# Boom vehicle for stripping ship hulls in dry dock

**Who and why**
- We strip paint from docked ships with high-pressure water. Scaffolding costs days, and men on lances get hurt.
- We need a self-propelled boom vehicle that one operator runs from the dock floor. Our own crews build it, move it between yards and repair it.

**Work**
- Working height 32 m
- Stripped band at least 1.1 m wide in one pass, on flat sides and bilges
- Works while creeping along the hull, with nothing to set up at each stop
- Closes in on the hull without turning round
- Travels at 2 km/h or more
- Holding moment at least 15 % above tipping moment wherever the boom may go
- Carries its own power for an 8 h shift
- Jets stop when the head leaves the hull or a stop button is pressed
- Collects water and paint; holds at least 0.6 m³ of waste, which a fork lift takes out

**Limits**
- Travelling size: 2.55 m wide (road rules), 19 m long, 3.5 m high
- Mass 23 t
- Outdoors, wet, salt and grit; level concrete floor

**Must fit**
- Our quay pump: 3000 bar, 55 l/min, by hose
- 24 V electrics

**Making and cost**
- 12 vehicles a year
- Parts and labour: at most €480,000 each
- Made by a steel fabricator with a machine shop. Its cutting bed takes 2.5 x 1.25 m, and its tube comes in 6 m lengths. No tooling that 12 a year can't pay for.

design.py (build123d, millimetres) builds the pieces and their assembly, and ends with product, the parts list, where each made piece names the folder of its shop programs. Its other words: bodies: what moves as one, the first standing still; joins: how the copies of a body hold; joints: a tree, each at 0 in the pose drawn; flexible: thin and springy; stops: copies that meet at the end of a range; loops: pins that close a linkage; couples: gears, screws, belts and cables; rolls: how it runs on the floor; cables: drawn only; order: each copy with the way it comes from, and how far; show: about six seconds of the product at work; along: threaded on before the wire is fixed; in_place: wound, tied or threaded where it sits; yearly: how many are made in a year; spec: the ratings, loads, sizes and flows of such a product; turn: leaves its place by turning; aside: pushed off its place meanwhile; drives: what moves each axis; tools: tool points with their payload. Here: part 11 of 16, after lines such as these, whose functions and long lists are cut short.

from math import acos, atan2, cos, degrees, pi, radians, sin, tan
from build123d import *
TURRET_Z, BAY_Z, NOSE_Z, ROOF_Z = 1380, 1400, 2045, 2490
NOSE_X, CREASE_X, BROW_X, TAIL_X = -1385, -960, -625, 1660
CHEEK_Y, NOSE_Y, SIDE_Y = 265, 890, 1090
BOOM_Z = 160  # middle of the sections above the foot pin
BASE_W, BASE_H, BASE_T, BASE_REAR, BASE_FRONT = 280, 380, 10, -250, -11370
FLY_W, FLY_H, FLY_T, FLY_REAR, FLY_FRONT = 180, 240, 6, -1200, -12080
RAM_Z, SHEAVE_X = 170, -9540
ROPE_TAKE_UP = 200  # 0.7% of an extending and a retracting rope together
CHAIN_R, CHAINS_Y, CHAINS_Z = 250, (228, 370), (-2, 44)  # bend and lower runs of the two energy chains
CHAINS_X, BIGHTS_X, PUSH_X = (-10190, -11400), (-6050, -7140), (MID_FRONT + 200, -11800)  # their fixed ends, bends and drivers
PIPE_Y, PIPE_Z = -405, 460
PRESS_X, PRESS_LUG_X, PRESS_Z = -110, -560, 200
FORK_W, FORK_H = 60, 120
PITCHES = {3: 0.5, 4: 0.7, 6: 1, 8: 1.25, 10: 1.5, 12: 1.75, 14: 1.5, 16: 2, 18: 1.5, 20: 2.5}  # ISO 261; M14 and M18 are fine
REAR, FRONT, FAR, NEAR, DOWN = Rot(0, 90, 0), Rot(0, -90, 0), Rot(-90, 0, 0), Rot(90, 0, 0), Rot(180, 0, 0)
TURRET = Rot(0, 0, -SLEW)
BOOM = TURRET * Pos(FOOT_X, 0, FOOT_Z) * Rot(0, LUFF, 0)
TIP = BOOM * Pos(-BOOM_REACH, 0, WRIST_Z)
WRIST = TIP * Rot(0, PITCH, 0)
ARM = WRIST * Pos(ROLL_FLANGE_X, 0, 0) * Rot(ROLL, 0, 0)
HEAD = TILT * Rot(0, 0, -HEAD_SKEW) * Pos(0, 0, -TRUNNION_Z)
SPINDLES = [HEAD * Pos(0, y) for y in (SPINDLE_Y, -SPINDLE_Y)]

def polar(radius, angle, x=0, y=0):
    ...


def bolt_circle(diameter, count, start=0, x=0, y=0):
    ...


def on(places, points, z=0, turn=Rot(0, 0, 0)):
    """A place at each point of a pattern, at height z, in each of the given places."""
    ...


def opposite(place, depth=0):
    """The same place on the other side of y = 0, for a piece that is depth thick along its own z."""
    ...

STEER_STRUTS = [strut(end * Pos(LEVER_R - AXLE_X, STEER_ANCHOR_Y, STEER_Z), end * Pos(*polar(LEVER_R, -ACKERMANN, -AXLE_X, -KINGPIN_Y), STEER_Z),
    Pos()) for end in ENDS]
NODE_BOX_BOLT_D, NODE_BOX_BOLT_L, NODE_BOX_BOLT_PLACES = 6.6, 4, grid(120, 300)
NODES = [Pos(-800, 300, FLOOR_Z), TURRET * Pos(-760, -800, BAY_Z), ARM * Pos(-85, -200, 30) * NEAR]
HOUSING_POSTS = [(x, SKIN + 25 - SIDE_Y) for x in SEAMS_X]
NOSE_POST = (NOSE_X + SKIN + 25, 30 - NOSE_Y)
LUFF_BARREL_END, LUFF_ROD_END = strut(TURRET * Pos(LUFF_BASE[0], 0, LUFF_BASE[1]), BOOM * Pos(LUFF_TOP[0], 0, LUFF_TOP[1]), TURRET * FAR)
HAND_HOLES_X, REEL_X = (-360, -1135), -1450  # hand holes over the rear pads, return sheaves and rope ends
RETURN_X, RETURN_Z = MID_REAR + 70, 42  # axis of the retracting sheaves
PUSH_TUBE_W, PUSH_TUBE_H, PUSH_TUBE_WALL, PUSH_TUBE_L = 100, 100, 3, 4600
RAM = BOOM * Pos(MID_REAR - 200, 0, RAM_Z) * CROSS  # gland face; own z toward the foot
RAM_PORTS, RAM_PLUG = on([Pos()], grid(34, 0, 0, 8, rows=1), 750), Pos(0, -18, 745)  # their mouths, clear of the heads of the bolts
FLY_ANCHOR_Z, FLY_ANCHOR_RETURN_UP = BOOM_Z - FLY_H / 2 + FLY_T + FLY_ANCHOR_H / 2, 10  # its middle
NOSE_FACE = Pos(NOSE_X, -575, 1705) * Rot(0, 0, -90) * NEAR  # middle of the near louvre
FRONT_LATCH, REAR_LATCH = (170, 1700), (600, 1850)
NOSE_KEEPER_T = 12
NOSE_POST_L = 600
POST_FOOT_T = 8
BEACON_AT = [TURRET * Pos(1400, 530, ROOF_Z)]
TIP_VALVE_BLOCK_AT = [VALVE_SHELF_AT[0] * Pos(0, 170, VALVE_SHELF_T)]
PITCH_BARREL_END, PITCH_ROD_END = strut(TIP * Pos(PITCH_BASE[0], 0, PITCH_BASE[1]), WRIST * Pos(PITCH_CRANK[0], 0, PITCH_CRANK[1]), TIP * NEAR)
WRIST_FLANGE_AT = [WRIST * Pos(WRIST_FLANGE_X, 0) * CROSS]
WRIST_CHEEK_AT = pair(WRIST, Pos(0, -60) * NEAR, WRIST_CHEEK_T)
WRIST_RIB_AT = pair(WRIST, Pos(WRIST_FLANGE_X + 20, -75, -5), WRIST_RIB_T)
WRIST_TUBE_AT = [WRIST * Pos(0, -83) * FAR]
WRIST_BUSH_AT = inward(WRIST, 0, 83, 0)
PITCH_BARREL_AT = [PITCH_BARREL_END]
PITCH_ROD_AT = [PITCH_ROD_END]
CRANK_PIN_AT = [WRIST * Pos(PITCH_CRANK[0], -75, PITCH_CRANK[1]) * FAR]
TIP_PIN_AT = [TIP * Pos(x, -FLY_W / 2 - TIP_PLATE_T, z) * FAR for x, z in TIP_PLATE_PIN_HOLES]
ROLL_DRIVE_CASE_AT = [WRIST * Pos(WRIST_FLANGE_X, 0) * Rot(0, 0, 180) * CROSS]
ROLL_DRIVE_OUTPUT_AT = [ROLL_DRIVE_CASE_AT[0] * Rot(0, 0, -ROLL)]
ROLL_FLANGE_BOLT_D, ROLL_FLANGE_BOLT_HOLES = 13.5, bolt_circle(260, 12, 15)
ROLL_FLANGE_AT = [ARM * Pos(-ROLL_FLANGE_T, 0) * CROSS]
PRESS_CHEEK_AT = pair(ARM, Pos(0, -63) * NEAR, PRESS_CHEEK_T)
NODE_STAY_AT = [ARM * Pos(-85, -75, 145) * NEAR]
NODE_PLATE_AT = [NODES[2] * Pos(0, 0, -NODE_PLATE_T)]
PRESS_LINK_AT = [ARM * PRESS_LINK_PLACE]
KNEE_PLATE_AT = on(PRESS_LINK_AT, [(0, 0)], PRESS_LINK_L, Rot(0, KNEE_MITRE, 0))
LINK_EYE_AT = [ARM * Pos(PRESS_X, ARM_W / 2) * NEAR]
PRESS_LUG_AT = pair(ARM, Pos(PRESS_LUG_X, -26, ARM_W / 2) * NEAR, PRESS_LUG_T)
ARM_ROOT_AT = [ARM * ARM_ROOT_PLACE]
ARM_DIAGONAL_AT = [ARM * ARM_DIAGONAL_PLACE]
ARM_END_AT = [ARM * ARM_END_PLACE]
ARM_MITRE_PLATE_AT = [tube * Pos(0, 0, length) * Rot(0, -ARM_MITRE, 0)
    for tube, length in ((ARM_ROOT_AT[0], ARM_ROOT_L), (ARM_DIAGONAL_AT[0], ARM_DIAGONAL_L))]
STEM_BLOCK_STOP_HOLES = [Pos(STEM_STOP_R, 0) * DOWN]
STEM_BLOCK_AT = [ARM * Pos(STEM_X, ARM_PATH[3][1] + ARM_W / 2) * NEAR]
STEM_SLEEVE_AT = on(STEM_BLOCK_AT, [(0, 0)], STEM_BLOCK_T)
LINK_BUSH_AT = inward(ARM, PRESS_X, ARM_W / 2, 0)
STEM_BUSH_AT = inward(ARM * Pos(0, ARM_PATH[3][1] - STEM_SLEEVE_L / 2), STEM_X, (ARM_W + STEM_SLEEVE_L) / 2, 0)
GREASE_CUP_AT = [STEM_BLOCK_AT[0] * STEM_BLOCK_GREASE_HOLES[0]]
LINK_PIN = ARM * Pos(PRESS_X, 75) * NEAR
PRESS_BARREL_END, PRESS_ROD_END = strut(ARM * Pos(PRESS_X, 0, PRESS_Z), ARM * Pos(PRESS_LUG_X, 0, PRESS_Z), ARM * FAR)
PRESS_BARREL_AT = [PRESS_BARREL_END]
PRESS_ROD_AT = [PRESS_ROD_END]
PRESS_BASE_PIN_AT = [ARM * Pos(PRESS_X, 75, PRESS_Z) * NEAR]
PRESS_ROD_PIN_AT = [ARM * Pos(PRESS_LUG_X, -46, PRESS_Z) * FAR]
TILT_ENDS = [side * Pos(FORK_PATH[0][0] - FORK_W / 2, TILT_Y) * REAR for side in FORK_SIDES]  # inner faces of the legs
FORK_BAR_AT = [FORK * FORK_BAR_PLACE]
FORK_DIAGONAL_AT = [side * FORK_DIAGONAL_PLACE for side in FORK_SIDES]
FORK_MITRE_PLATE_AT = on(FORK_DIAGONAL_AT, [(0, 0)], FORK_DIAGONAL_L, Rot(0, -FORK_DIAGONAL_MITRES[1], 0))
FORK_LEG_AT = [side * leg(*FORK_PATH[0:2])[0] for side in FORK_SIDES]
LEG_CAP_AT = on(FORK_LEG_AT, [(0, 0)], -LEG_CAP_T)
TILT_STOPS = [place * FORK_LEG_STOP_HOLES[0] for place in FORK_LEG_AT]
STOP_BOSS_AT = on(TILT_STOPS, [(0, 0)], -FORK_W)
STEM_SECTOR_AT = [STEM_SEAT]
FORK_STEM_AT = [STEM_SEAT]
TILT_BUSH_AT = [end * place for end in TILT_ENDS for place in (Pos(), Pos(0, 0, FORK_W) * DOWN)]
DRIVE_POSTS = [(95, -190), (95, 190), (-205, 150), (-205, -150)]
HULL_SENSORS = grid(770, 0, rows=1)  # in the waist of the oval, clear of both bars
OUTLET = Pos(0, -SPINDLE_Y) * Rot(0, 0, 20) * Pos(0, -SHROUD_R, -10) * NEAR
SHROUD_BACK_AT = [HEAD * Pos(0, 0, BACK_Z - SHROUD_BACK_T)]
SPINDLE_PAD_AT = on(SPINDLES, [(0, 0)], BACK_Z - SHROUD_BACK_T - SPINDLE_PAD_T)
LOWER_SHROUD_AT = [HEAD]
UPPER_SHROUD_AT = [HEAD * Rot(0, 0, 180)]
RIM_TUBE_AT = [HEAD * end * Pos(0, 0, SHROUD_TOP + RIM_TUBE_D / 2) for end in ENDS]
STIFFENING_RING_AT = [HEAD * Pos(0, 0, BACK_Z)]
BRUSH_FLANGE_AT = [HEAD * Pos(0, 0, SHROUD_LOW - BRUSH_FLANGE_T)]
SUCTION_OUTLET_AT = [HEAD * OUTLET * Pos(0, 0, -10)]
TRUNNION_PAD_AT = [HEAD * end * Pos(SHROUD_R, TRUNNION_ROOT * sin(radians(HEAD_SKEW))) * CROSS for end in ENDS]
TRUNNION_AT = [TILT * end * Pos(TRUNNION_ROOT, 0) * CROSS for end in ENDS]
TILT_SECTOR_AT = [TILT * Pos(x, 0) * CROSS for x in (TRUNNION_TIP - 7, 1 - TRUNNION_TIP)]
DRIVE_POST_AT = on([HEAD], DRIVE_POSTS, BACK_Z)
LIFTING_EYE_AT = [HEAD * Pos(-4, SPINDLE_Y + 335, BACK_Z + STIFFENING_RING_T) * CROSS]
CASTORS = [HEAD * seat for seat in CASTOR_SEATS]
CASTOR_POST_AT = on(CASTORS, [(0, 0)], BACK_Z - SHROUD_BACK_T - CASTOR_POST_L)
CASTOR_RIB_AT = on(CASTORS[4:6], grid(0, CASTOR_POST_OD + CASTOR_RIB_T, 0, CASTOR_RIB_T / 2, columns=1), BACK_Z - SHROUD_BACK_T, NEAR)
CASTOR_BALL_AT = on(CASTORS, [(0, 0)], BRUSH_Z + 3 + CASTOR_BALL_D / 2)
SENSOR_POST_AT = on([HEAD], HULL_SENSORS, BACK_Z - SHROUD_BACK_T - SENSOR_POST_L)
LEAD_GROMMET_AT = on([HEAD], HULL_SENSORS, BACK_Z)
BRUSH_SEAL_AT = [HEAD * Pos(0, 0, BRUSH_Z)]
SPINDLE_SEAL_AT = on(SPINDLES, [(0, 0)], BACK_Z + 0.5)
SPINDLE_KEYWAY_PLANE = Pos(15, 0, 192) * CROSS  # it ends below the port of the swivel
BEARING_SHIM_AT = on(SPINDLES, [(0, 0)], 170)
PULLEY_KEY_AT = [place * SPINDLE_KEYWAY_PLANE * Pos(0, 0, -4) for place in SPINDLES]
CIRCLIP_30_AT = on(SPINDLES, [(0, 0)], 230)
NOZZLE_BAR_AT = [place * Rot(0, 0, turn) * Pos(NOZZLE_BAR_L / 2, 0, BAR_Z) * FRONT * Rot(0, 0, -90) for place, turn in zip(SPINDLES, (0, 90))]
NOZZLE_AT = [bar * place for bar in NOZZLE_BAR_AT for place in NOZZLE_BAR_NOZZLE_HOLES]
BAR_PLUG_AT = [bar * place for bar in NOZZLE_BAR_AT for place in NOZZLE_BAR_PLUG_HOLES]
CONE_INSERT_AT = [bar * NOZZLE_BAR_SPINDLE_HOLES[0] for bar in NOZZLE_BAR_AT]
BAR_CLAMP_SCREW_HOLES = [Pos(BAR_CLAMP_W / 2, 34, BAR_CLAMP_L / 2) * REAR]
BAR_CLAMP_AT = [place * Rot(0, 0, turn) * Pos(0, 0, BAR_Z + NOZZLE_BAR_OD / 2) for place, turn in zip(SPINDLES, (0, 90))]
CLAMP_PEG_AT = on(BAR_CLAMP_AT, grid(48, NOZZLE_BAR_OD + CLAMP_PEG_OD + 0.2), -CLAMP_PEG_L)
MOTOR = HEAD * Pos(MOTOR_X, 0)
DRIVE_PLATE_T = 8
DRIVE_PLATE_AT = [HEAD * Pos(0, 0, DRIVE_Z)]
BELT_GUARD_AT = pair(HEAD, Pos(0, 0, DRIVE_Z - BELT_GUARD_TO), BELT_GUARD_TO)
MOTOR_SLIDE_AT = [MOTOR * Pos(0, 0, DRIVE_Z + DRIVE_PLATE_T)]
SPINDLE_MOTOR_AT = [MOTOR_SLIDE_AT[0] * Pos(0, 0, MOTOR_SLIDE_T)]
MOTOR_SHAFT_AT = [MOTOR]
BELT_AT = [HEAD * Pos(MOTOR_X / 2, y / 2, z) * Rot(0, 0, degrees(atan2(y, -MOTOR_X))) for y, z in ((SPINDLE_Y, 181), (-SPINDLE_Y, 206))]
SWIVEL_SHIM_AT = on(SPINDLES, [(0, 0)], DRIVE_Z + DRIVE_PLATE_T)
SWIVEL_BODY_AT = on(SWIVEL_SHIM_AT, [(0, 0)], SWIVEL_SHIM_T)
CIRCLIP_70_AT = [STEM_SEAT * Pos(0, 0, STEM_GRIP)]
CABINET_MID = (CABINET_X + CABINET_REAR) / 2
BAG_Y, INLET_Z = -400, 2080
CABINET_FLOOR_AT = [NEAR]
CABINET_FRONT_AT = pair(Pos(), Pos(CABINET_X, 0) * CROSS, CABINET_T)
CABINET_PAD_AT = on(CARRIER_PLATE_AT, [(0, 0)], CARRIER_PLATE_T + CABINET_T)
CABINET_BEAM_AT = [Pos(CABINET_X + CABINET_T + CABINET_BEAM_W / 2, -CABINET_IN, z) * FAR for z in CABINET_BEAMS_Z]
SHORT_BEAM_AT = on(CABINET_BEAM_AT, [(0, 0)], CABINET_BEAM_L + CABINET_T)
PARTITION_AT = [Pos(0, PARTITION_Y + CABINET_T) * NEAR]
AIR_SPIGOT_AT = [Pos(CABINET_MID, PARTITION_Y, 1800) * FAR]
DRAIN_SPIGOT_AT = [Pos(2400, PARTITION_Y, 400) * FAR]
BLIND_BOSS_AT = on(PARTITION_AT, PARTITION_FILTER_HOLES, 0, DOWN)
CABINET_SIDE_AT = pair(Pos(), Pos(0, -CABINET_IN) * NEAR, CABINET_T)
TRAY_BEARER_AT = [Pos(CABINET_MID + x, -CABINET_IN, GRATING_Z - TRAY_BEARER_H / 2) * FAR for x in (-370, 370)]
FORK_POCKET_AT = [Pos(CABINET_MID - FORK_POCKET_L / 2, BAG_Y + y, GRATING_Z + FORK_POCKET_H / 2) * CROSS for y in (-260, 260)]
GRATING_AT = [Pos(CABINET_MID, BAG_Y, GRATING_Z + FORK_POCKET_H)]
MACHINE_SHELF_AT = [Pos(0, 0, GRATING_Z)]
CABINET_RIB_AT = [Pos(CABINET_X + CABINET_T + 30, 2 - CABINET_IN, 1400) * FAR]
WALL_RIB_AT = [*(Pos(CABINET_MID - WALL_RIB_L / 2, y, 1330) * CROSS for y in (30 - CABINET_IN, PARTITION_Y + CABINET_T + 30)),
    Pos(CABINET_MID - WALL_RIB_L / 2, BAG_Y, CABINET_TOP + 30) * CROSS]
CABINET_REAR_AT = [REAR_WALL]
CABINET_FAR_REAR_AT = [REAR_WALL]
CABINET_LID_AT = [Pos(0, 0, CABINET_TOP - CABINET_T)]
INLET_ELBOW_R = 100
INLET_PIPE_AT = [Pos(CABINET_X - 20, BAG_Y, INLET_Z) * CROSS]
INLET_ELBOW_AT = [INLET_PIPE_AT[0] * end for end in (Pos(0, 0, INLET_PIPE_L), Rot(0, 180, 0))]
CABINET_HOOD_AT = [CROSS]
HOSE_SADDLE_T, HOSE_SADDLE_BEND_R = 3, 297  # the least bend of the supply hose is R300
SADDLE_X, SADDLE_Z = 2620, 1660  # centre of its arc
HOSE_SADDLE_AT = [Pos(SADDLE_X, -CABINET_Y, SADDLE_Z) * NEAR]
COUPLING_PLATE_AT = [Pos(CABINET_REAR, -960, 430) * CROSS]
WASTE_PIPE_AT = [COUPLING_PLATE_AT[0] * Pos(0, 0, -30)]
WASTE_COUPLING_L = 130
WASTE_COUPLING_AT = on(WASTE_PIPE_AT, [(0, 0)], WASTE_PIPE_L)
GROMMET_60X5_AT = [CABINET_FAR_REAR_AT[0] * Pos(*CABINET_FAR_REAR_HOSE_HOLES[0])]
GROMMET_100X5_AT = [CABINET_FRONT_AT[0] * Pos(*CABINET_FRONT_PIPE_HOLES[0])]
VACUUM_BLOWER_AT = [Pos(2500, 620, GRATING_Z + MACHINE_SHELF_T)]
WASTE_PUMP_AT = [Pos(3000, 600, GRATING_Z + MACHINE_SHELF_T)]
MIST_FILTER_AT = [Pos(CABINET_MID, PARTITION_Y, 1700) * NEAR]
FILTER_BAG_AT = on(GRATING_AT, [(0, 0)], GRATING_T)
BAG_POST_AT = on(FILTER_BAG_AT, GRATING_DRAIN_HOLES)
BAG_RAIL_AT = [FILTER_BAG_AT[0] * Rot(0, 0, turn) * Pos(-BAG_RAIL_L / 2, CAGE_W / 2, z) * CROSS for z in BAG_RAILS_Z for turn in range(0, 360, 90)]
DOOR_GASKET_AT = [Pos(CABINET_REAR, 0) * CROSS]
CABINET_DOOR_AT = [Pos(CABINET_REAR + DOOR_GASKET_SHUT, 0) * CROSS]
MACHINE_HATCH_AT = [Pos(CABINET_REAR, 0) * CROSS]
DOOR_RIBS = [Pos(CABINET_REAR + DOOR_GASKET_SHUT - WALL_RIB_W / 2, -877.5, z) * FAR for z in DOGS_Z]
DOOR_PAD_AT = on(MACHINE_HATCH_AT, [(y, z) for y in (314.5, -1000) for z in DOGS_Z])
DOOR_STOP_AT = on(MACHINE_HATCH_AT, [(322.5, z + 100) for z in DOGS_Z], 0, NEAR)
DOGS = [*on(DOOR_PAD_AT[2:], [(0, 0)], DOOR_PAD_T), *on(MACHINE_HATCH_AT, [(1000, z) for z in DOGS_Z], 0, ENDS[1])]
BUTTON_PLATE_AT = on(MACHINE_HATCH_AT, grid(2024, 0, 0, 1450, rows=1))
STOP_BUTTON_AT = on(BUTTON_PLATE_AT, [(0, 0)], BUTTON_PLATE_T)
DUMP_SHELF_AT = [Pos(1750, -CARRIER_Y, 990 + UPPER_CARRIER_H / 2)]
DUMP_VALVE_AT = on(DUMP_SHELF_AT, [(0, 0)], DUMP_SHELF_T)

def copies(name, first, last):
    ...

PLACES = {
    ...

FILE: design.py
    "Nose keeper": [
        TURRET * Pos(NOSE_X, -NOSE_Y, FRONT_LATCH[1] - NOSE_KEEPER_T / 2),
        TURRET * opposite(Pos(NOSE_X, -NOSE_Y, FRONT_LATCH[1] - NOSE_KEEPER_T / 2), NOSE_KEEPER_T),
    ],
    "Nose post": [
        TURRET * Pos(*NOSE_POST, BAY_Z + POST_FOOT_T),
        TURRET * opposite(Pos(*NOSE_POST, BAY_Z + POST_FOOT_T), NOSE_POST_L),
    ],
    "Post foot": [
        *[TURRET * Pos(x, y, BAY_Z) for x, y in [NOSE_POST, *HOUSING_POSTS]],
        *[TURRET * opposite(Pos(x, y, BAY_Z), POST_FOOT_T) for x, y in [NOSE_POST, *HOUSING_POSTS]],
    ],
    "Louvre": [
        TURRET * NOSE_FACE,
        TURRET * opposite(NOSE_FACE) * DOWN,
    ],
    "Stop button": STOP_BUTTON_AT,
    "Beacon": BEACON_AT,
    "Tip valve block": TIP_VALVE_BLOCK_AT,
    "Wrist flange": WRIST_FLANGE_AT,
    "Wrist cheek": WRIST_CHEEK_AT,
    "Wrist rib": WRIST_RIB_AT,
    "Wrist tube": WRIST_TUBE_AT,
    "Wrist bush": WRIST_BUSH_AT,
    "Pitch barrel": PITCH_BARREL_AT,
    "Pitch rod": PITCH_ROD_AT,
    "Crank pin": [
        *CRANK_PIN_AT,
        LINK_PIN,
    ],
    "Tip pin": TIP_PIN_AT,
    "Roll drive case": ROLL_DRIVE_CASE_AT,
    "Roll drive output": ROLL_DRIVE_OUTPUT_AT,

    "Roll flange": ROLL_FLANGE_AT,
    "Press cheek": PRESS_CHEEK_AT,
    "Node stay": NODE_STAY_AT,
    "Node plate": NODE_PLATE_AT,
    "Cap screw M12x40": on(ROLL_FLANGE_AT, ROLL_FLANGE_BOLT_HOLES, 0, DOWN),
    "Press link": PRESS_LINK_AT,
    "Link eye": LINK_EYE_AT,
    "Press lug": PRESS_LUG_AT,
    "Arm root": ARM_ROOT_AT,
    "Arm diagonal": ARM_DIAGONAL_AT,
    "Arm end": ARM_END_AT,
    "Knee plate": KNEE_PLATE_AT,
    "Arm mitre plate": ARM_MITRE_PLATE_AT,
    "Stem block": STEM_BLOCK_AT,
    "Stem sleeve": STEM_SLEEVE_AT,
    "Link bush": LINK_BUSH_AT,
    "Stem bush": STEM_BUSH_AT,
    "Cap screw M12x16": [STEM_BLOCK_AT[0] * STEM_BLOCK_STOP_HOLES[0]],
    "Grease cup": GREASE_CUP_AT,
    "Press barrel": PRESS_BARREL_AT,
    "Press rod": PRESS_ROD_AT,
    "Press base pin": PRESS_BASE_PIN_AT,
    "Press rod pin": PRESS_ROD_PIN_AT,
    "Cap screw M6x10": on([NODES[2]], NODE_BOX_BOLT_PLACES, 4),
    "Fork bar": FORK_BAR_AT,
    "Fork diagonal": FORK_DIAGONAL_AT,
    "Fork mitre plate": FORK_MITRE_PLATE_AT,
    "Fork leg": FORK_LEG_AT,
    "Leg cap": LEG_CAP_AT,
    "Tilt boss": TILT_ENDS,
    "Stop boss": STOP_BOSS_AT,
    "Stem sector": STEM_SECTOR_AT,
    "Fork stem": FORK_STEM_AT,
    "Tilt bush": TILT_BUSH_AT,
    "Cap screw M10x16": TILT_STOPS,
    "Shroud back": SHROUD_BACK_AT,
    "Spindle pad": SPINDLE_PAD_AT,
    "Lower shroud": LOWER_SHROUD_AT,
    "Upper shroud": UPPER_SHROUD_AT,
    "Rim tube": RIM_TUBE_AT,
    "Stiffening ring": STIFFENING_RING_AT,
    "Brush flange": BRUSH_FLANGE_AT,
    "Suction outlet": SUCTION_OUTLET_AT,
    "Trunnion pad": TRUNNION_PAD_AT,
    "Trunnion": TRUNNION_AT,
    "Tilt sector": TILT_SECTOR_AT,
    "Drive post": DRIVE_POST_AT,
    "Lifting eye": LIFTING_EYE_AT,
    "Castor post": CASTOR_POST_AT,
    "Castor rib": CASTOR_RIB_AT,
    "Sensor post": SENSOR_POST_AT,
    "Hull sensor": SENSOR_POST_AT,
    "Lead grommet": LEAD_GROMMET_AT,
    "Castor cup": CASTORS,
    "Castor ball": CASTOR_BALL_AT,
    "Brush seal": BRUSH_SEAL_AT,
    "Spindle housing": SPINDLES,
    "Bearing outer ring": [
        *on(SPINDLES, [(0, 0)], 68),
        *on(SPINDLES, [(0, 0)], 154),
    ],
    "Bearing inner ring": [
        *on(SPINDLES, [(0, 0)], 68),
        *on(SPINDLES, [(0, 0)], 154),
    ],
    "Spindle seal": SPINDLE_SEAL_AT,
    "Spindle": SPINDLES,
    "Bearing shim": [
        *BEARING_SHIM_AT,
        MOTOR * Pos(0, 0, 170),
    ],
    "Pulley key": [
        *PULLEY_KEY_AT,
        MOTOR * SPINDLE_KEYWAY_PLANE * Pos(0, 0, -4),
    ],
    "Pulley": [
        *SPINDLES,
        MOTOR,
    ],
    "Circlip 30": [
        *CIRCLIP_30_AT,
        MOTOR * Pos(0, 0, 170) * DOWN,
    ],
    "Cap screw M8x25": on(SPINDLES, bolt_circle(116, 6), 72),
    "Nozzle bar": NOZZLE_BAR_AT,
    "Bar clamp": BAR_CLAMP_AT,
    "Clamp peg": CLAMP_PEG_AT,
    "Cap screw M10x60": [clamp * BAR_CLAMP_SCREW_HOLES[0] for clamp in BAR_CLAMP_AT],
    "Nozzle": NOZZLE_AT,
    "Bar plug": BAR_PLUG_AT,
    "Cone insert": CONE_INSERT_AT,
    "Drive plate": DRIVE_PLATE_AT,
    "Belt guard": BELT_GUARD_AT,
    "Motor slide": MOTOR_SLIDE_AT,
    "Spindle motor": SPINDLE_MOTOR_AT,
    "Motor shaft": MOTOR_SHAFT_AT,
    "Cap screw M10x25": on(DRIVE_PLATE_AT, DRIVE_POSTS, DRIVE_PLATE_T),
    "Belt": BELT_AT,
    "Swivel shim": SWIVEL_SHIM_AT,
    "Swivel body": SWIVEL_BODY_AT,
    "Swivel shaft": SPINDLES,
    "Tilt pin": TILT_ENDS,
    "Cap screw M16x100": on(TILT_ENDS, [(0, 0)], FORK_W + 10),
    "Circlip 70": CIRCLIP_70_AT,
    "Cabinet floor": CABINET_FLOOR_AT,
    "Cabinet front": CABINET_FRONT_AT,
    "Cabinet pad": CABINET_PAD_AT,
    "Cabinet beam": CABINET_BEAM_AT,
    "Short beam": SHORT_BEAM_AT,
    "Partition": PARTITION_AT,
    "Air spigot": AIR_SPIGOT_AT,
    "Drain spigot": DRAIN_SPIGOT_AT,
    "Blind boss": BLIND_BOSS_AT,
    "Cabinet side": CABINET_SIDE_AT,
    "Grating": GRATING_AT,
    "Tray bearer": TRAY_BEARER_AT,
    "Fork pocket": FORK_POCKET_AT,
    "Bag post": BAG_POST_AT,
    "Bag rail": BAG_RAIL_AT,
    "Machine shelf": MACHINE_SHELF_AT,
    "Cabinet rib": CABINET_RIB_AT,
    "Wall rib": WALL_RIB_AT + DOOR_RIBS,
    "Cabinet rear": CABINET_REAR_AT,
    "Cabinet far rear": CABINET_FAR_REAR_AT,
    "Cabinet lid": CABINET_LID_AT,
    "Inlet pipe": INLET_PIPE_AT,
    "Inlet elbow": INLET_ELBOW_AT,
    "Cabinet hood": CABINET_HOOD_AT,
    "Hose saddle": HOSE_SADDLE_AT,
    "Coupling plate": COUPLING_PLATE_AT,
    "Waste pipe": WASTE_PIPE_AT,
    "Waste coupling": WASTE_COUPLING_AT,
    "Grommet 60x5": GROMMET_60X5_AT,
    "Grommet 100x5": GROMMET_100X5_AT,
    "Vacuum blower": VACUUM_BLOWER_AT,
    "Waste pump": WASTE_PUMP_AT,
    "Mist filter": MIST_FILTER_AT,
    "Filter bag": FILTER_BAG_AT,
    "Door gasket": DOOR_GASKET_AT,
    "Cabinet door": CABINET_DOOR_AT,
    "Machine hatch": MACHINE_HATCH_AT,
    "Door pad": DOOR_PAD_AT,
    "Door stop": DOOR_STOP_AT,
    "Dog post": DOGS,
    "Door dog": DOGS,
    "Button plate": BUTTON_PLATE_AT,
    "Dump shelf": DUMP_SHELF_AT,
    "Dump valve": DUMP_VALVE_AT,
}
FLY_SECTION = [*copies("Hex bolt M12x25", 29, 30), *copies("Wear pad", 5, 8), *copies("Wear pad shim", 5, 8), *copies("Side pad", 3, 4),
    *copies("Side pad shim", 3, 4), "Fly rear tube-1", "Fly front tube-1", *copies("Tip plate", 1, 2), *copies("Guard post", 1, 2),
    *copies("Guard bow", 1, 2), "Valve shelf-1", "Inner pipe bracket-1", *copies("Inner pipe", 1, 2), *copies("Hex bolt M8x25", 1, 8),
    *copies("Hex bolt M8x16", 1, 4), "Fly anchor-1", *copies("Rope terminal M16", 1, 2), *copies("Rope terminal M10", 1, 2), "Ram rest-1",
    *copies("Cap screw M6x16", 1, 2), "Inner pipe mount-1", "Inner pipe clip-1", "Push tube-2", *copies("Push post", 2, 3), "Chain end-4",
    *copies("Push gusset", 3, 4), *copies("Post splice", 3, 4), "Post cap-1", "Tip doubler-1",
    *copies("Rest sleeve", 1, 2)]
MIDDLE_AND_FLY_SECTIONS = [*copies("Hex bolt M12x25", 29, 30), *copies("Hex bolt M16x35", 3, 10), *copies("Wear pad", 1, 12),
    *copies("Wear pad shim", 1, 12), *copies("Side pad", 1, 6), *copies("Side pad shim", 1, 6), "Middle rear tube-1", "Middle front tube-1",
    *copies("Middle collar", 1, 2), *copies("Middle collar side", 1, 2), "Sheave lug-1", "Carrier arm-1", "Chain carrier-1", "Middle pipe bracket-1",
    *copies("Middle pipe", 1, 2), "Middle pipe gland-1", "Middle guide ring-1", "Middle pipe seal-1", *copies("Return sheave", 1, 2), "Return pin-1",
    "Circlip 25-1", *copies("Hex bolt M8x30", 1, 16), *copies("Hex bolt M8x20", 1, 8), "Fly rear tube-1", "Fly front tube-1", *copies("Tip plate", 1,
    2), *copies("Guard post", 1, 2), *copies("Guard bow", 1, 2), "Valve shelf-1", "Inner pipe bracket-1", *copies("Inner pipe", 1, 2),
    *copies("Hex bolt M8x25", 1, 8), *copies("Hex bolt M8x16", 1, 4), "Telescope barrel-1", "Extend sheave-1", "Sheave pin-1", "Circlip 40-1",
    "Fly anchor-1", *copies("Rope terminal M16", 1, 2), *copies("Rope terminal M10", 1, 2), *copies("Ram shim", 1, 2), "Ram shoe-1",
    *copies("Cap screw M6x30", 1, 4), "Middle pipe mount-1", "Middle pipe clip-1", "Push tube-1", "Push post-1", *copies("Chain end", 2, 3),
    "Ram rest-1", *copies("Cap screw M6x16", 1, 2), "Inner pipe mount-1", "Inner pipe clip-1", "Push tube-2", *copies("Push post", 2, 3),
    "Chain end-4", "Inner tail ring-1",
    *copies("Push gusset", 1, 4), *copies("Post splice", 1, 4), "Post cap-1", "Tip doubler-1",
    "Carrier bridge-1", "Carrier gusset-1", "Arm gusset-1", *copies("Carrier skid", 1, 2), *copies("Cap screw M6x30", 5, 8),
    *copies("Skid sleeve", 1, 4), *copies("Shoe sleeve", 1, 4), *copies("Rest sleeve", 1, 2)]
BAG_DOOR = ["Cabinet door-1", *copies("Wall rib", 4, 5), *copies("Housing hinge leaf", 9, 10)]
GROUND = Pos()


def point(frame, x=0, y=0, z=0):
    return list((frame * Pos(x, y, z)).position)


def way(frame, axis):
    """The direction of an axis of a frame, such as "-y"."""
    plane = Plane(frame)
    return list({"x": plane.x_dir, "y": plane.y_dir, "z": plane.z_dir}[axis[1]] * (1 if axis[0] == "+" else -1))


def joined(how, copy, *others):
    return [[copy, other, how] for other in others]


def tapped(places, size, depth):
    return [{"male": False, "d": size, "pitch": PITCHES[size], "from": point(place), "to": point(place, z=-depth)} for place in places]


def axial_thread(size, start, end, male):
    return {"male": male, "d": size, "pitch": PITCHES[size], "from": [0, 0, start], "to": [0, 0, end]}


def fit_unit(names, lead, *moves):
    """A step of assembly. Each move, from the place outward, is (axis, travel) in the frame of the lead copy, or (axis, travel, frame)."""
    piece, _, number = lead.rpartition("-")
    own = PLACES[piece][int(number) - 1]
    ways = [[round(v, 6) for v in way(frame[0] if frame else own, axis)] for axis, _, *frame in moves]
    if len(moves) == 1:
        return {"put": names, "from": ways[0], "travel": moves[0][1]}
    return {"put": names, "path": [[v * move[1] for v in along] for along, move in zip(ways, moves)]}


def fit(names, *moves):
    """A step for each copy; screws that go in the same way share one."""
    order = []
    for name in names:
        step = fit_unit([name], name, *moves)
        if order and name.startswith(("Cap screw", "Hex bolt")) and "from" in step and step["from"] == order[-1]["from"]:
            order[-1]["put"].append(name)
        else:
            order.append(step)
    return order


def drawn_out(section, order):
    """Steps that are done with a boom section drawn out by half a metre."""
    return [{**step, "aside": dict.fromkeys(section, [500 * v for v in way(BOOM, "-x")])} for step in order]


def hinge(name, parent, child, frame, axis, **more):
    return {"name": name, "type": "hinge", "on": parent, "moves": child, "at": point(frame), "axis": way(frame, axis), **more}


def slide(name, parent, child, frame, axis, **more):
    return {**hinge(name, parent, child, frame, axis, **more), "type": "slide"}


# Cylinders that close a loop: name, number, the body at the barrel's eye, the body at the rod's eye, and the two ends
CYLINDERS = [
    ("steering", " 1", "chassis", "knuckle 1", *STEER_STRUTS[0]),
    ("steering", " 2", "chassis", "knuckle 3", *STEER_STRUTS[1]),
    ("luff", "", "turret", "boom", LUFF_BARREL_END, LUFF_ROD_END),
    ("pitch", "", "fly", "wrist", PITCH_BARREL_END, PITCH_ROD_END),
    ("press", "", "roll", "arm", PRESS_BARREL_END, PRESS_ROD_END),
]

# Doors by number: the door, its keeper, its latch and the leaf of its second hinge
DOORS = dict(enumerate(zip(
    [*copies("Side door", 1, 4), *copies("End door", 1, 2), "Near front door-1", "Rear door-1", "Far front door-1", "Rear door-2"],
    [*copies("Side keeper", 1, 4), *copies("End keeper", 1, 2), "Nose keeper-1", "Door keeper-1", "Nose keeper-2", "Door keeper-2"],
    copies("Chassis latch", 1, 6) + copies("Paddle latch", 1, 4),
    (copies("Chassis hinge leaf", 1, 12) + copies("Housing hinge leaf", 1, 8))[1::2],
), 1))

def line(diameter, finish, *legs):
    """A hose, rope or cable through legs of (body, frame, points); at each point it heads mostly along the longer stretch."""
    stations = [(body, Vector(point(frame, *p))) for body, frame, points in legs for p in points]
    chords = [b - a for (_, a), (_, b) in zip(stations, stations[1:])]
    headings = [(u * u.length ** 0.3 + v * v.length ** 0.3).normalized() for u, v in zip(chords[:1] + chords, chords + chords[-1:])]
    return {"d": diameter, "finish": finish, "through": [[body, list(p), list(h)] for (body, p), h in zip(stations, headings)]}


def bight(x, y, z, radius, start, end):
    """Points on a half circle in a plane along the boom."""
    return [(px, y, pz) for px, pz in (polar(radius, start + (end - start) * k / 4, x, z) for k in range(5))]


def over_saddle(y, diameter):
    """Points of a hose that lies on the saddle, from the rear to the front."""
    radius = HOSE_SADDLE_BEND_R + HOSE_SADDLE_T + diameter / 2 + 2
    return [(x, y, z) for x, z in (polar(radius, angle, SADDLE_X, SADDLE_Z) for angle in range(15, 166, 15))]


def chain_legs(k, side, inner=0):
    """The legs of a line through the first (0) or second (1) energy chain, side off its middle and inner toward the centre of its bend."""
    fixed, moving = ("boom", "middle", "fly")[k:k + 2]
    y, z, radius = CHAINS_Y[k] + side, CHAINS_Z[k] + inner, CHAIN_R - inner
    return [(fixed, BOOM, [(CHAINS_X[k] + 80, y, z), *bight(BIGHTS_X[k], y, z + radius, radius, -90, 90)]),
            (moving, BOOM, [(PUSH_X[k] + PUSH_TUBE_L + 40, y, z + 2 * radius)])]


def telescope_legs(side, inner=0):
    """First chain, its push tube, a half turn down into the carrier, second chain and its push tube."""
    (y1, y2), (z1, z2), mouth = [y + side for y in CHAINS_Y], CHAINS_Z, PUSH_X[0] - 40
    shares = (0, 0.1, 0.3, 0.75, 1)  # the lines cross over low down, under the gussets of the second push tube
    turn = [(x, y1 + (y2 - y1) * share, z) for share, (x, _, z) in zip(shares, bight(mouth, 0, (z1 + z2) / 2 + CHAIN_R, CHAIN_R - 15 - inner, 90, 270))]
    return [("boom", BOOM, [(CHAINS_X[0], y1, z1 + inner)]), *chain_legs(0, side, inner), ("middle", BOOM, turn), *chain_legs(1, side, inner),
            ("fly", BOOM, [(PUSH_X[1] - 40, y2, z2 + 2 * CHAIN_R - inner)])]


SUPPLY = "#6b5a40 rubber"
OIL, WIRE, ROPE, WATER, SUCTION, STEEL_LINE = "black rubber", "#3a3a3c plastic", "steel", "#a8584a rubber", "#8f8888 plastic", "#6f7378 paint"

# Inside a node box: from a terminal of the board out through its gland
SUPPLY_LEAD = [(-25, -58, 25), (-12, -72, 52), (26, -105, 46), (32, -130, 40), (32, -160, 40)]
SENSOR_LEAD = [(25, -58, 25), (18, -78, 33), (2, -108, 36), (0, -130, 40), (0, -160, 40)]
COIL_LEAD = [(-19, 57, 25), (-30, 25, 50), (-38, -60, 48), (-32, -130, 40), (-32, -160, 40)]

FROM_CABINET = [(654, -520, 1680), (300, -540, 1600)]
DRAIN_D, DRAIN_INNER = 13, 12  # DN 8 hose for leak oil; in the energy chains it lies on the cable of the tip

# Supplies
#   Oil, 125 l/min at 240 bar: diesel, pump, turret valve block, cooler, tank. The turret block feeds slew, luff and telescope, and passes
#     pressure and return on to the chassis block (wheels, front and rear steering, blower and waste pump) and to the tip block (pitch, roll,
#     press, spindle motor). Brakes and holding valves open by oil pressure only.
#   Leak oil goes to the tank apart from the return: from the spindle motor and the wheel drives through the drain galleries of the blocks,
#     and from the pump by a hose of its own.
#   24 V, 55 A: alternator and two batteries in series, isolator and 40 A fuse in the control cabinet. One four-core cable (24 V, 0 V, CAN)
#     goes to each driver board, fused at 7 A; a board switches the eight 0.7 A coils of its block, four at a time at most.
#   Stop: both buttons and the radio link hold the two-channel stop relay. It feeds the boards and the dump valve (1.2 A), and closes the
#     run contact of the quay pump. When it drops, the water is dumped, the pump stops, every oil valve centres and the nozzle bars coast.
#     The dump valve is also let go unless both hull sensors see steel and the bars turn.
#   Sensors: slew, steering, wheel, boom angle, length, wrist and spindle encoders hang on the CAN outlet of the nearest board.
#   Water, 3000 bar: from the pump on the quay, over the saddle, through the dump valve, along the boom, to a swivel on each spindle.
#   Suction: shroud, grey hose, telescopic pipe, white hose, bag, mist filter, blower.
CABLES = [
    # Suction and water
    line(76, SUCTION, ("fly", TIP, [(428, PIPE_Y, 390), (330, -395, 375), (120, -360, 140), (-40, -370, -300), (-160, -280, -800),
        (-340, -80, -1160)]),
         ("roll", TIP, [(-660, 170, -1300)]), ("head", TIP, [(-1020, 500, -1180)]), ("head", HEAD * OUTLET, [(0, 0, 260), (0, 0, 102)])),
    line(100, "#e6e4df plastic", ("boom", BOOM, [(-588, PIPE_Y, PIPE_Z), (-480, PIPE_Y, PIPE_Z - 5), (-80, -410, 310)]),
         ("turret", TURRET, [(1790, -330, 2560)]), ("turret", GROUND, [(1640, -880, 1900), (1700, -830, 1560)]),  # a loop with 800 of slack for slewing
         ("chassis", GROUND, [(1860, -630, 1430), (2020, -440, 1580), (2050, BAG_Y, 1850), (2050, BAG_Y, INLET_Z - INLET_ELBOW_R - 2)])),
    line(17, WATER, ("fly", TIP, [(390, 385, 474), (213, 360, 400), (120, 300, 220), (60, 230, -100), (-30, 190, -360), (-240, 100, -840)]),
        ("roll", TIP, [(-610, 110, -1010), (-960, 150, -920)]),
         ("head", TIP, [(-1300, -120, -570)]), ("head", SPINDLES[0], [(40, -200, 520), (0, -20, 470), (0, 0, 410), (0, 0, 376)])),
    line(17, WATER, ("fly", TIP, [(390, 403, 474), (213, 385, 400), (120, 335, 220), (65, 280, -100), (-10, 250, -380), (-210, 250, -870)]),
        ("roll", TIP, [(-570, 270, -1170), (-920, 280, -1050)]),
         ("head", SPINDLES[1], [(200, -130, 480), (20, -10, 470), (0, 0, 410), (0, 0, 376)])),
    line(22, SUPPLY, ("chassis", GROUND, [(3700, -3150, 12), (3600, -2400, 110), (3350, -1700, 640), (3100, -1250, 1350), *over_saddle(-1130, 22),
        (2290, -1130, 1450), (2420, -1180, 1000), (2200, -1250, 680), (1880, -1120, 850), (1760, -840, 1100), (1750, -591, 1140)])),
    line(25, OIL, ("chassis", DUMP_VALVE_AT[0], [(51, 0, 60), (180, 30, 50), (250, 130, -150), (250, 150, -930)])),
    line(14, ROPE, ("chassis", GROUND, [(1750, -509, 1140), (1720, -300, 1180), (1440, 40, 1295), (1380, 70, 1308), (1000, 245, 1308),
        (900, 285, 1300), (830, 300, 1230), (820, 300, 1170), (820, 300, 1000), (800, 150, 650), (650, 60, 550)])),  # 9/16 inch high-pressure pipe
    line(22, SUPPLY, ("chassis", GROUND, [(650, 60, 550), (150, 30, 660), (-40, -40, 1050)]),
         ("turret", TURRET, [(0, -110, 1360), (260, -170, 1570), (800, -185, 1680), (1200, -175, 1950), (1400, -185, 2420)]),
         ("boom", BOOM, [(-230, -200, 90), (-600, -235, 250), (-1000, -234, 176)])),
    line(30, "#5a5046 rubber", ("chassis", GROUND, [point(WASTE_COUPLING_AT[0], z=WASTE_COUPLING_L + 2), (3860, -965, 540), (3770, -1030, 820),
        (3200, -1090, 1400),
        *over_saddle(-1085, 30), (2320, -1090, 1600), (2600, -1100, 1250), (3400, -1200, 620), (4300, -1250, 120), (4890, -1300, 16)])),
    line(40, OIL, ("chassis", GROUND, [(2400, 346, 400), (2395, 440, 405), (2300, 400, 600), (2202, 375, 880), (2260, 370, 1020), (2600, 380, 1000),
         (2815, 560, 1060)])),
    line(40, OIL, ("chassis", GROUND, [(2850, 670, 1030), (2700, 960, 1000), (2300, 980, 1030), (2202, 980, 880), (2400, 900, 720), (3150, 800, 720),
         (3270, 800, 720), (3380, 790, 710), (3440, 600, 600), (3150, 100, 430), (2950, -740, 430), (3090, -945, 430), (3238, -960, 430)])),
    line(80, SUCTION, ("chassis", GROUND, [(CABINET_MID, 346, 1800), (CABINET_MID - 5, 440, 1795), (2640, 600, 1700), (2600, 620, 1557)])),
    # Spindle motor, its encoder and its case drain
    *[line(d, "#7d5a56 rubber", ("fly", TIP, [(244, 300 + s, -140), (120, 300 + s, -160), (-30, 290 + s, -380), (-320, 150 + s, -640 + s)]),
           ("roll", TIP, [(-770, 40 + s, -1100 + 2 * s), (-1090, s, -1270 + 2 * s)]), ("head", TIP,
               [(-1530, -110 + s, -1020 + 2 * s), (-1880, -260 + s, -700)]),
           ("head", MOTOR, [(s, -200, 540), (s, -90, 510), (s, -52, 440)])) for d, s in ((16, -24), (16, 24), (8, 0))],
    line(DRAIN_D, "#7d5a56 rubber", ("fly", TIP, [(244, 344, -140), (120, 344, -160), (-30, 334, -380), (-320, 194, -596)]),
         ("roll", TIP, [(-770, 84, -1012), (-1090, 44, -1182)]), ("head", TIP, [(-1530, -66, -932), (-1880, -216, -700)]),
         ("head", MOTOR, [(50, -200, 540), (130, -80, 480), (140, -25, 390), (105, -5, 335), (43, 0, 320)])),
    # Wrist
    *[line(11, "#5c2a26 rubber", ("fly", TIP, [(244, 200, -130 + s), (120, 180, -160 + s), (-60, 170, -330 + s)]),
        ("roll", TIP, [(-300, 140, -440 + s), (-520, 150, -480 + 2 * s)]),
           ("arm", ARM, [(-340 + s, 150, -250), (-330 + s, 90, 80), (-260 + s, 34, PRESS_Z)])) for s in (0, -40)],
    *[line(12, OIL, ("fly", TIP, [(244, 325 + s, -110), (90, 330 + s, 50), (-150, 200 + s, 360)]),
           ("wrist", WRIST, [(-330 - s, -100, 410), (-330 - s, -270, 380), (-330 - s, -290, 312)])) for s in (0, 30)],
    *[line(12, OIL, ("fly", TIP, [(356, 250 + s, -160), (470, 240 + s, -230), (520 + s, 130, -350)]),
           ("pitch barrel", PITCH_BARREL_END, [(150, 20, 118 - s), (82, 0, 118 - s)])) for s in (0, 30)],
    *[line(10, WIRE, ("roll", NODES[2], [*lead, (x + 10, -230, 35), (x + 150, -400, -80)]),
           ("fly", TIP, [(-60, 150 + x, -520), (80, 360 + x, -200), *end])) for x, lead,
               end in ((-32, COIL_LEAD, [(250, 295, -60)]), (32, SUPPLY_LEAD, [(190, 375, -20), (245, 345, 5), (270, 335, -32)]))],
    line(8, WIRE, ("roll", NODES[2], [*SENSOR_LEAD, (0, -230, 30), (60, -290, -200)]),
         ("wrist", WRIST, [(-360, 240, -80), (-345, 290, 160), (-345, 232, 225)])),
    line(6, WIRE, ("wrist", WRIST, [(-345, 232, 225), (-380, 290, 215)]), ("press barrel", PRESS_BARREL_END, [(0, 200, 40), (0, 34, 100)])),
    line(6, WIRE, ("wrist", WRIST, [(-345, 232, 225), (-320, 300, 150)]), ("fly", TIP, [(-80, 260, -250), (230, 140, -360)]),
         ("pitch barrel", PITCH_BARREL_END, [(150, 0, 200), (61, 0, 160)])),
    # Along the boom: pressure, return, the tip's cable and the drain in the tray, then both energy chains
    *[line(d, finish, ("turret", TURRET, [*start, (200, -200, 1520 + s), (560, -205, 1800 + s), (600 + s, -210, 2400)]),
           ("boom", BOOM, [(-900 + s, -212, -40 - s), (-700, -215, -10 - s), (-570 + s, -215, 90), (-700, -205, 195 + s), (-1000, -195, 175 + s),
           (-5500, -195, 175 + s), (-10300, -195, 175 + s), (-11150, -195, 175 + s), (-11240 - s, -195, 100), (-11240 - s, -190, -40),
           (-11230 - s, -110, -100), (-11100, 120, -125 + s), (-10600, CHAINS_Y[0] + side, -10)]), *telescope_legs(side),
           ("fly", TIP, [(290, CHAINS_Y[1] + side, 380), *([(270, 340, 100), (270, 335, -32)] if finish == WIRE else
               [(345 + side, 430, 100), (345 + side, 460, -80), (345 + side, 405, -148), (345 + side, 366, -150)])]))
      for d, s, side, finish, start in [*((18, s, side, STEEL_LINE, [(-964, -480 - s, 1470), (-750, -330, 1480 + s), (-400, -300, 1485 + s),
          (-100, -240, 1485 + s)]) for s, side in ((0, -34), (22, -15))), (10, 42, 0, WIRE, [*FROM_CABINET, (30, -360, 1555), (40, -225, 1555)])]],
    line(DRAIN_D, OIL, ("turret", TURRET, [(-964, -455, 1505), (-750, -315, 1540), (-400, -285, 1535), (-200, -282, 1545), (-80, -240, 1550),
        (20, -185, 1580), (200, -200, 1600), (520, -205, 1870), (575, -210, 2400)]),
         ("boom", BOOM, [(-925, -190, -40), (-700, -190, -10), (-570, -190, 90), (-700, -188, 200), (-1000, -183, 186), (-1300, -177, 172),
        (-5500, -177, 172), (-10500, -177, 175), (-10700, -184, 156), (-10880, -208, 158), (-11150, -215, 175), (-11240, -215, 100),
        (-11240, -210, -50), (-11210, -120, -120), (-11080, 110, -145), (-10600, CHAINS_Y[0], DRAIN_INNER - 10)]), *telescope_legs(0, DRAIN_INNER),
         ("fly", TIP, [(305, CHAINS_Y[1], 380), (348, 430, 100), (348, 452, -30), (348, 448, -90), (348, 415, -135), (348, 366, -150)])),
    *[line(17, WATER, ("boom", BOOM, [(-1000, -234, 176), (-1300, -242 + s, 173), (-10000, -242 + s, 173), (-10480, -242 + s, 178),
           (-10750 - s, -225, 40), (-10880 - s, -120, -70), (-10800 - s, 120, -90), (-10520, CHAINS_Y[0] + side, -20)]), *telescope_legs(side))
      for s, side in ((0, 15), (20, 33))],
    *[line(6, "steel", *chain_legs(k, side)) for k in (0, 1) for side in (-47, 47)],
    line(2, ROPE, ("boom", BOOM, [(REEL_X, 101, 410)]), ("middle", BOOM, [(PUSH_X[0] + 41, CHAINS_Y[0], 410)])),
    line(8, WIRE, ("boom", BOOM, [(-420, 190, 276), (-520, 200, 410), (-900, 120, 390), (REEL_X + 90, 46, 385)])),
    # Stop circuit: buttons, dump valve, the run contact of the quay pump, hull sensors
    line(10, WIRE, ("turret", TURRET, [*FROM_CABINET, (-20, -420, 1545), (-30, -200, 1540), (-20, 40, 1380)]),
         ("chassis", GROUND, [(40, 70, 1000), (560, 80, 900), (808, 290, 960), (808, 290, 1170), (820, 280, 1230), (890, 260, 1300),
         (990, 220, 1308), (1360, 40, 1308), (1420, -10, 1295), (1480, -450, 1180), (1529, -550, 1140)])),

    line(8, WIRE, ("chassis", GROUND, [(1529, -550, 1140), (1500, -680, 1140), (1850, -1130, 840), (2200, -1270, 660), (2440, -1200, 1000),
        (2290, -1150, 1450), *over_saddle(-1150, 8), (3100, -1275, 1350), (3330, -1710, 640), (3580, -2400, 105), (3680, -3150, 5)])),
    line(8, WIRE, ("chassis", GROUND, [(1529, -550, 1140), (1500, -440, 1100), (2050, -420, 400), (2200, -450, 295), (2520, -600, 300),
        (3260, -1040, 575), (3305, -1045, 760), (3305, -1040, 1300), (3305, -1025, 1415)])),
    line(8, WIRE, ("chassis", GROUND, [(3305, -1025, 1485), (3300, -1038, 1700), (3285, -1030, 2050), (3278, -900, 2110), (3278, 900, 2110),
        (3285, 1030, 2050), (3300, 1038, 1700), (3305, 1025, 1485)])),
    *[line(6, WIRE, ("head", HEAD, [(x, 0, -58), (x, 0, 100), (x, 0, 130), (x * 0.7, -20, 330)]), ("head", MOTOR, [(0, -90, 510)])) for x, _ in HULL_SENSORS],
    # Telescope ropes: 10 mm to extend, 6 mm to retract
    *[line(10, ROPE, ("boom", BOOM, [(BASE_REAR - ROPE_TAKE_UP - 71, 2 * y, BOOM_Z + 95), (-5000, 1.5 * y, BOOM_Z + 95)]),
        ("middle", BOOM, bight(SHEAVE_X, y, BOOM_Z, 95, 90, 270)),
           ("fly", BOOM, [(FLY_REAR - 115, y, BOOM_Z - 95)])) for y in (-15, 15)],
    *[line(6, ROPE, ("boom", BOOM, [(BASE_FRONT + 166, y, RETURN_Z - 50)]), ("middle", BOOM, bight(RETURN_X, y, RETURN_Z, 50, -90, 90)),
           ("fly", BOOM, [(FLY_REAR + 65, y, FLY_ANCHOR_Z + FLY_ANCHOR_RETURN_UP)])) for y in (-40, 40)],
    # Turret: oil and fuel
    line(45, OIL, ("turret", TURRET, [(60, -796, 2400), (60, -650, 2380), (20, -520, 2000), (-20, -480, 1650), (-40, -330, 1500),
        (-40, -215, 1478), (-40, 0, 1420), (-40, 215, 1478),
         (-40, 330, 1490), (-20, 600, 1520), (-20, 680, 1603)])),
    line(25, OIL, ("turret", TURRET, [(-80, 604, 1690), (-110, 480, 1620), (-190, 330, 1500), (-200, 0, 1430), (-200, -330, 1560), (-250, -560, 1560),
         (-450, -640, 1540), (-800, -600, 1500), (-964, -600, 1470)])),
    line(25, OIL, ("turret", TURRET, [(-964, -560, 1480), (-750, -400, 1600), (-450, -320, 1580), (-260, -310, 1470), (-250, -150, 1465),
        (-260, 150, 1470),
         (-260, 310, 1490), (-600, 340, 1490), (-1100, 340, 1490), (-1214, 340, 1490)])),
    line(25, OIL, ("turret", TURRET, [(-1214, 340, 1950), (-1000, 330, 1930), (-300, 340, 1750), (-110, 340, 1540), (-110, 150, 1450),
        (-110, -130, 1460),
         (-100, -340, 1560), (-80, -540, 2000), (0, -650, 2380), (30, -805, 2400)])),
    line(DRAIN_D, OIL, ("turret", TURRET, [(-964, -720, 1500), (-840, -720, 1560), (-420, -820, 2100), (-300, -835, 2390), (-120, -835, 2415),
        (9, -835, 2415)])),
    line(DRAIN_D, OIL, ("turret", TURRET, [(-20, 604, 1700), (-40, 520, 1690), (-150, 340, 1530), (-155, 150, 1430),
        (-155, -130, 1440), (-190, -340, 1560), (-160, -540, 2000), (-120, -650, 2390), (-90, -830, 2440), (9, -865, 2440)])),
    *[line(10, OIL, ("turret", TURRET, [(946, 675 + s, 2400), (750, 675 + s, 2400), (200, 675 + s, 2150), (-338, 675 + s, 2000)])) for s in (0, 20)],
    *[line(16, OIL, ("turret", TURRET, [(-964, -660 + s, 1490), (-800, -640 + s, 1600), (-620, -500 + s, 1800), (-499, -478 + s, 1820)]))
        for s in (0, 28)],
    *[line(18, OIL, ("turret", TURRET, [(-964, -520, 1440), (-700, -360 - s, 1440), (-400, -310 - s, 1445), (-200 + 5 * s, -280, 1465),
        (-60 + 5 * s, -170, 1490)]),
           ("luff barrel", LUFF_BARREL_END, [(0, -160, 500 + 20 * s), (180, -120, z + 150 - 15 * s), (156, -36, z)])) for s,
               z in ((0, 131), (20, 2099))],
    *[line(d, finish, ("turret", TURRET, [*(FROM_CABINET if finish == WIRE else [(-964, -620, 1425 + s), (-500, -625, 1440 + s),
        (-100, -560, 1450 + s)]), (40, -330, 1490 + s), (120, -170, 1480 + s),
           (700, -150, 1640 + s), (1200 - s, port.position.X - 40, 2000), (1380, port.position.X - 10, 2480)]),
               ("boom", RAM * port, [(0, -150, 70), (0, -65, 85), (0, -8, 45), (0, 0, 1)]))
      for d, s, finish, port in ((21, 0, OIL, RAM_PORTS[0]), (18, 22, OIL, RAM_PORTS[1]), (8, 42, WIRE, RAM_PLUG))],
    # Turret: 24 V
    line(12, "red plastic", ("turret", TURRET, [(645, -900, 1629), (630, -860, 1690), (520, -640, 1600), (250, -400, 1560), (20, -320, 1520),
        (0, -150, 1430),
         (10, 150, 1430), (10, 330, 1530), (150, 600, 1520), (0, 960, 1560), (-300, 990, 1620), (-400, 946, 1630)])),
    line(12, "red plastic", ("turret", TURRET, [(895, -900, 1629), (950, -900, 1680), (1005, -900, 1629)])),
    *[line(10, finish, ("turret", TURRET, [(x, -900, 1629), (x, -820, 1665), (to, -561, 1550)])) for x, to,
        finish in ((645, 720, "red plastic"), (1255, 1180, WIRE))],
    # Earth straps: battery and engine each to a bolt of their own in the turret frame
    line(12, WIRE, ("turret", TURRET, [(1255, -900, 1629), (1245, -810, 1670), (1150, -710, 1460), (660, -680, 1440), (580, -450, 1450),
        (580, -272, 1450)])),
    line(12, WIRE, ("turret", TURRET, [(-199, 520, 1690), (100, 500, 1660), (520, 400, 1480), (580, 272, 1450)])),
    line(10, WIRE, ("turret", TURRET, [(654, -560, 1700), (560, -600, 1660), (-300, -640, 1620), (-520, -800, 1500), (-640, -1030, 1440)]),
         ("turret", NODES[1], [(40, -205, 40), *SUPPLY_LEAD[::-1]])),
    line(10, WIRE, ("turret", NODES[1], [*COIL_LEAD, (-40, -205, 42), (-120, -220, 80), (-220, -60, 190), (-230, 40, 182)])),
    line(8, WIRE, ("turret", NODES[1], [*SENSOR_LEAD, (0, -210, 48), (20, -230, 140), (200, 200, 520), (325, 335, 462)])),
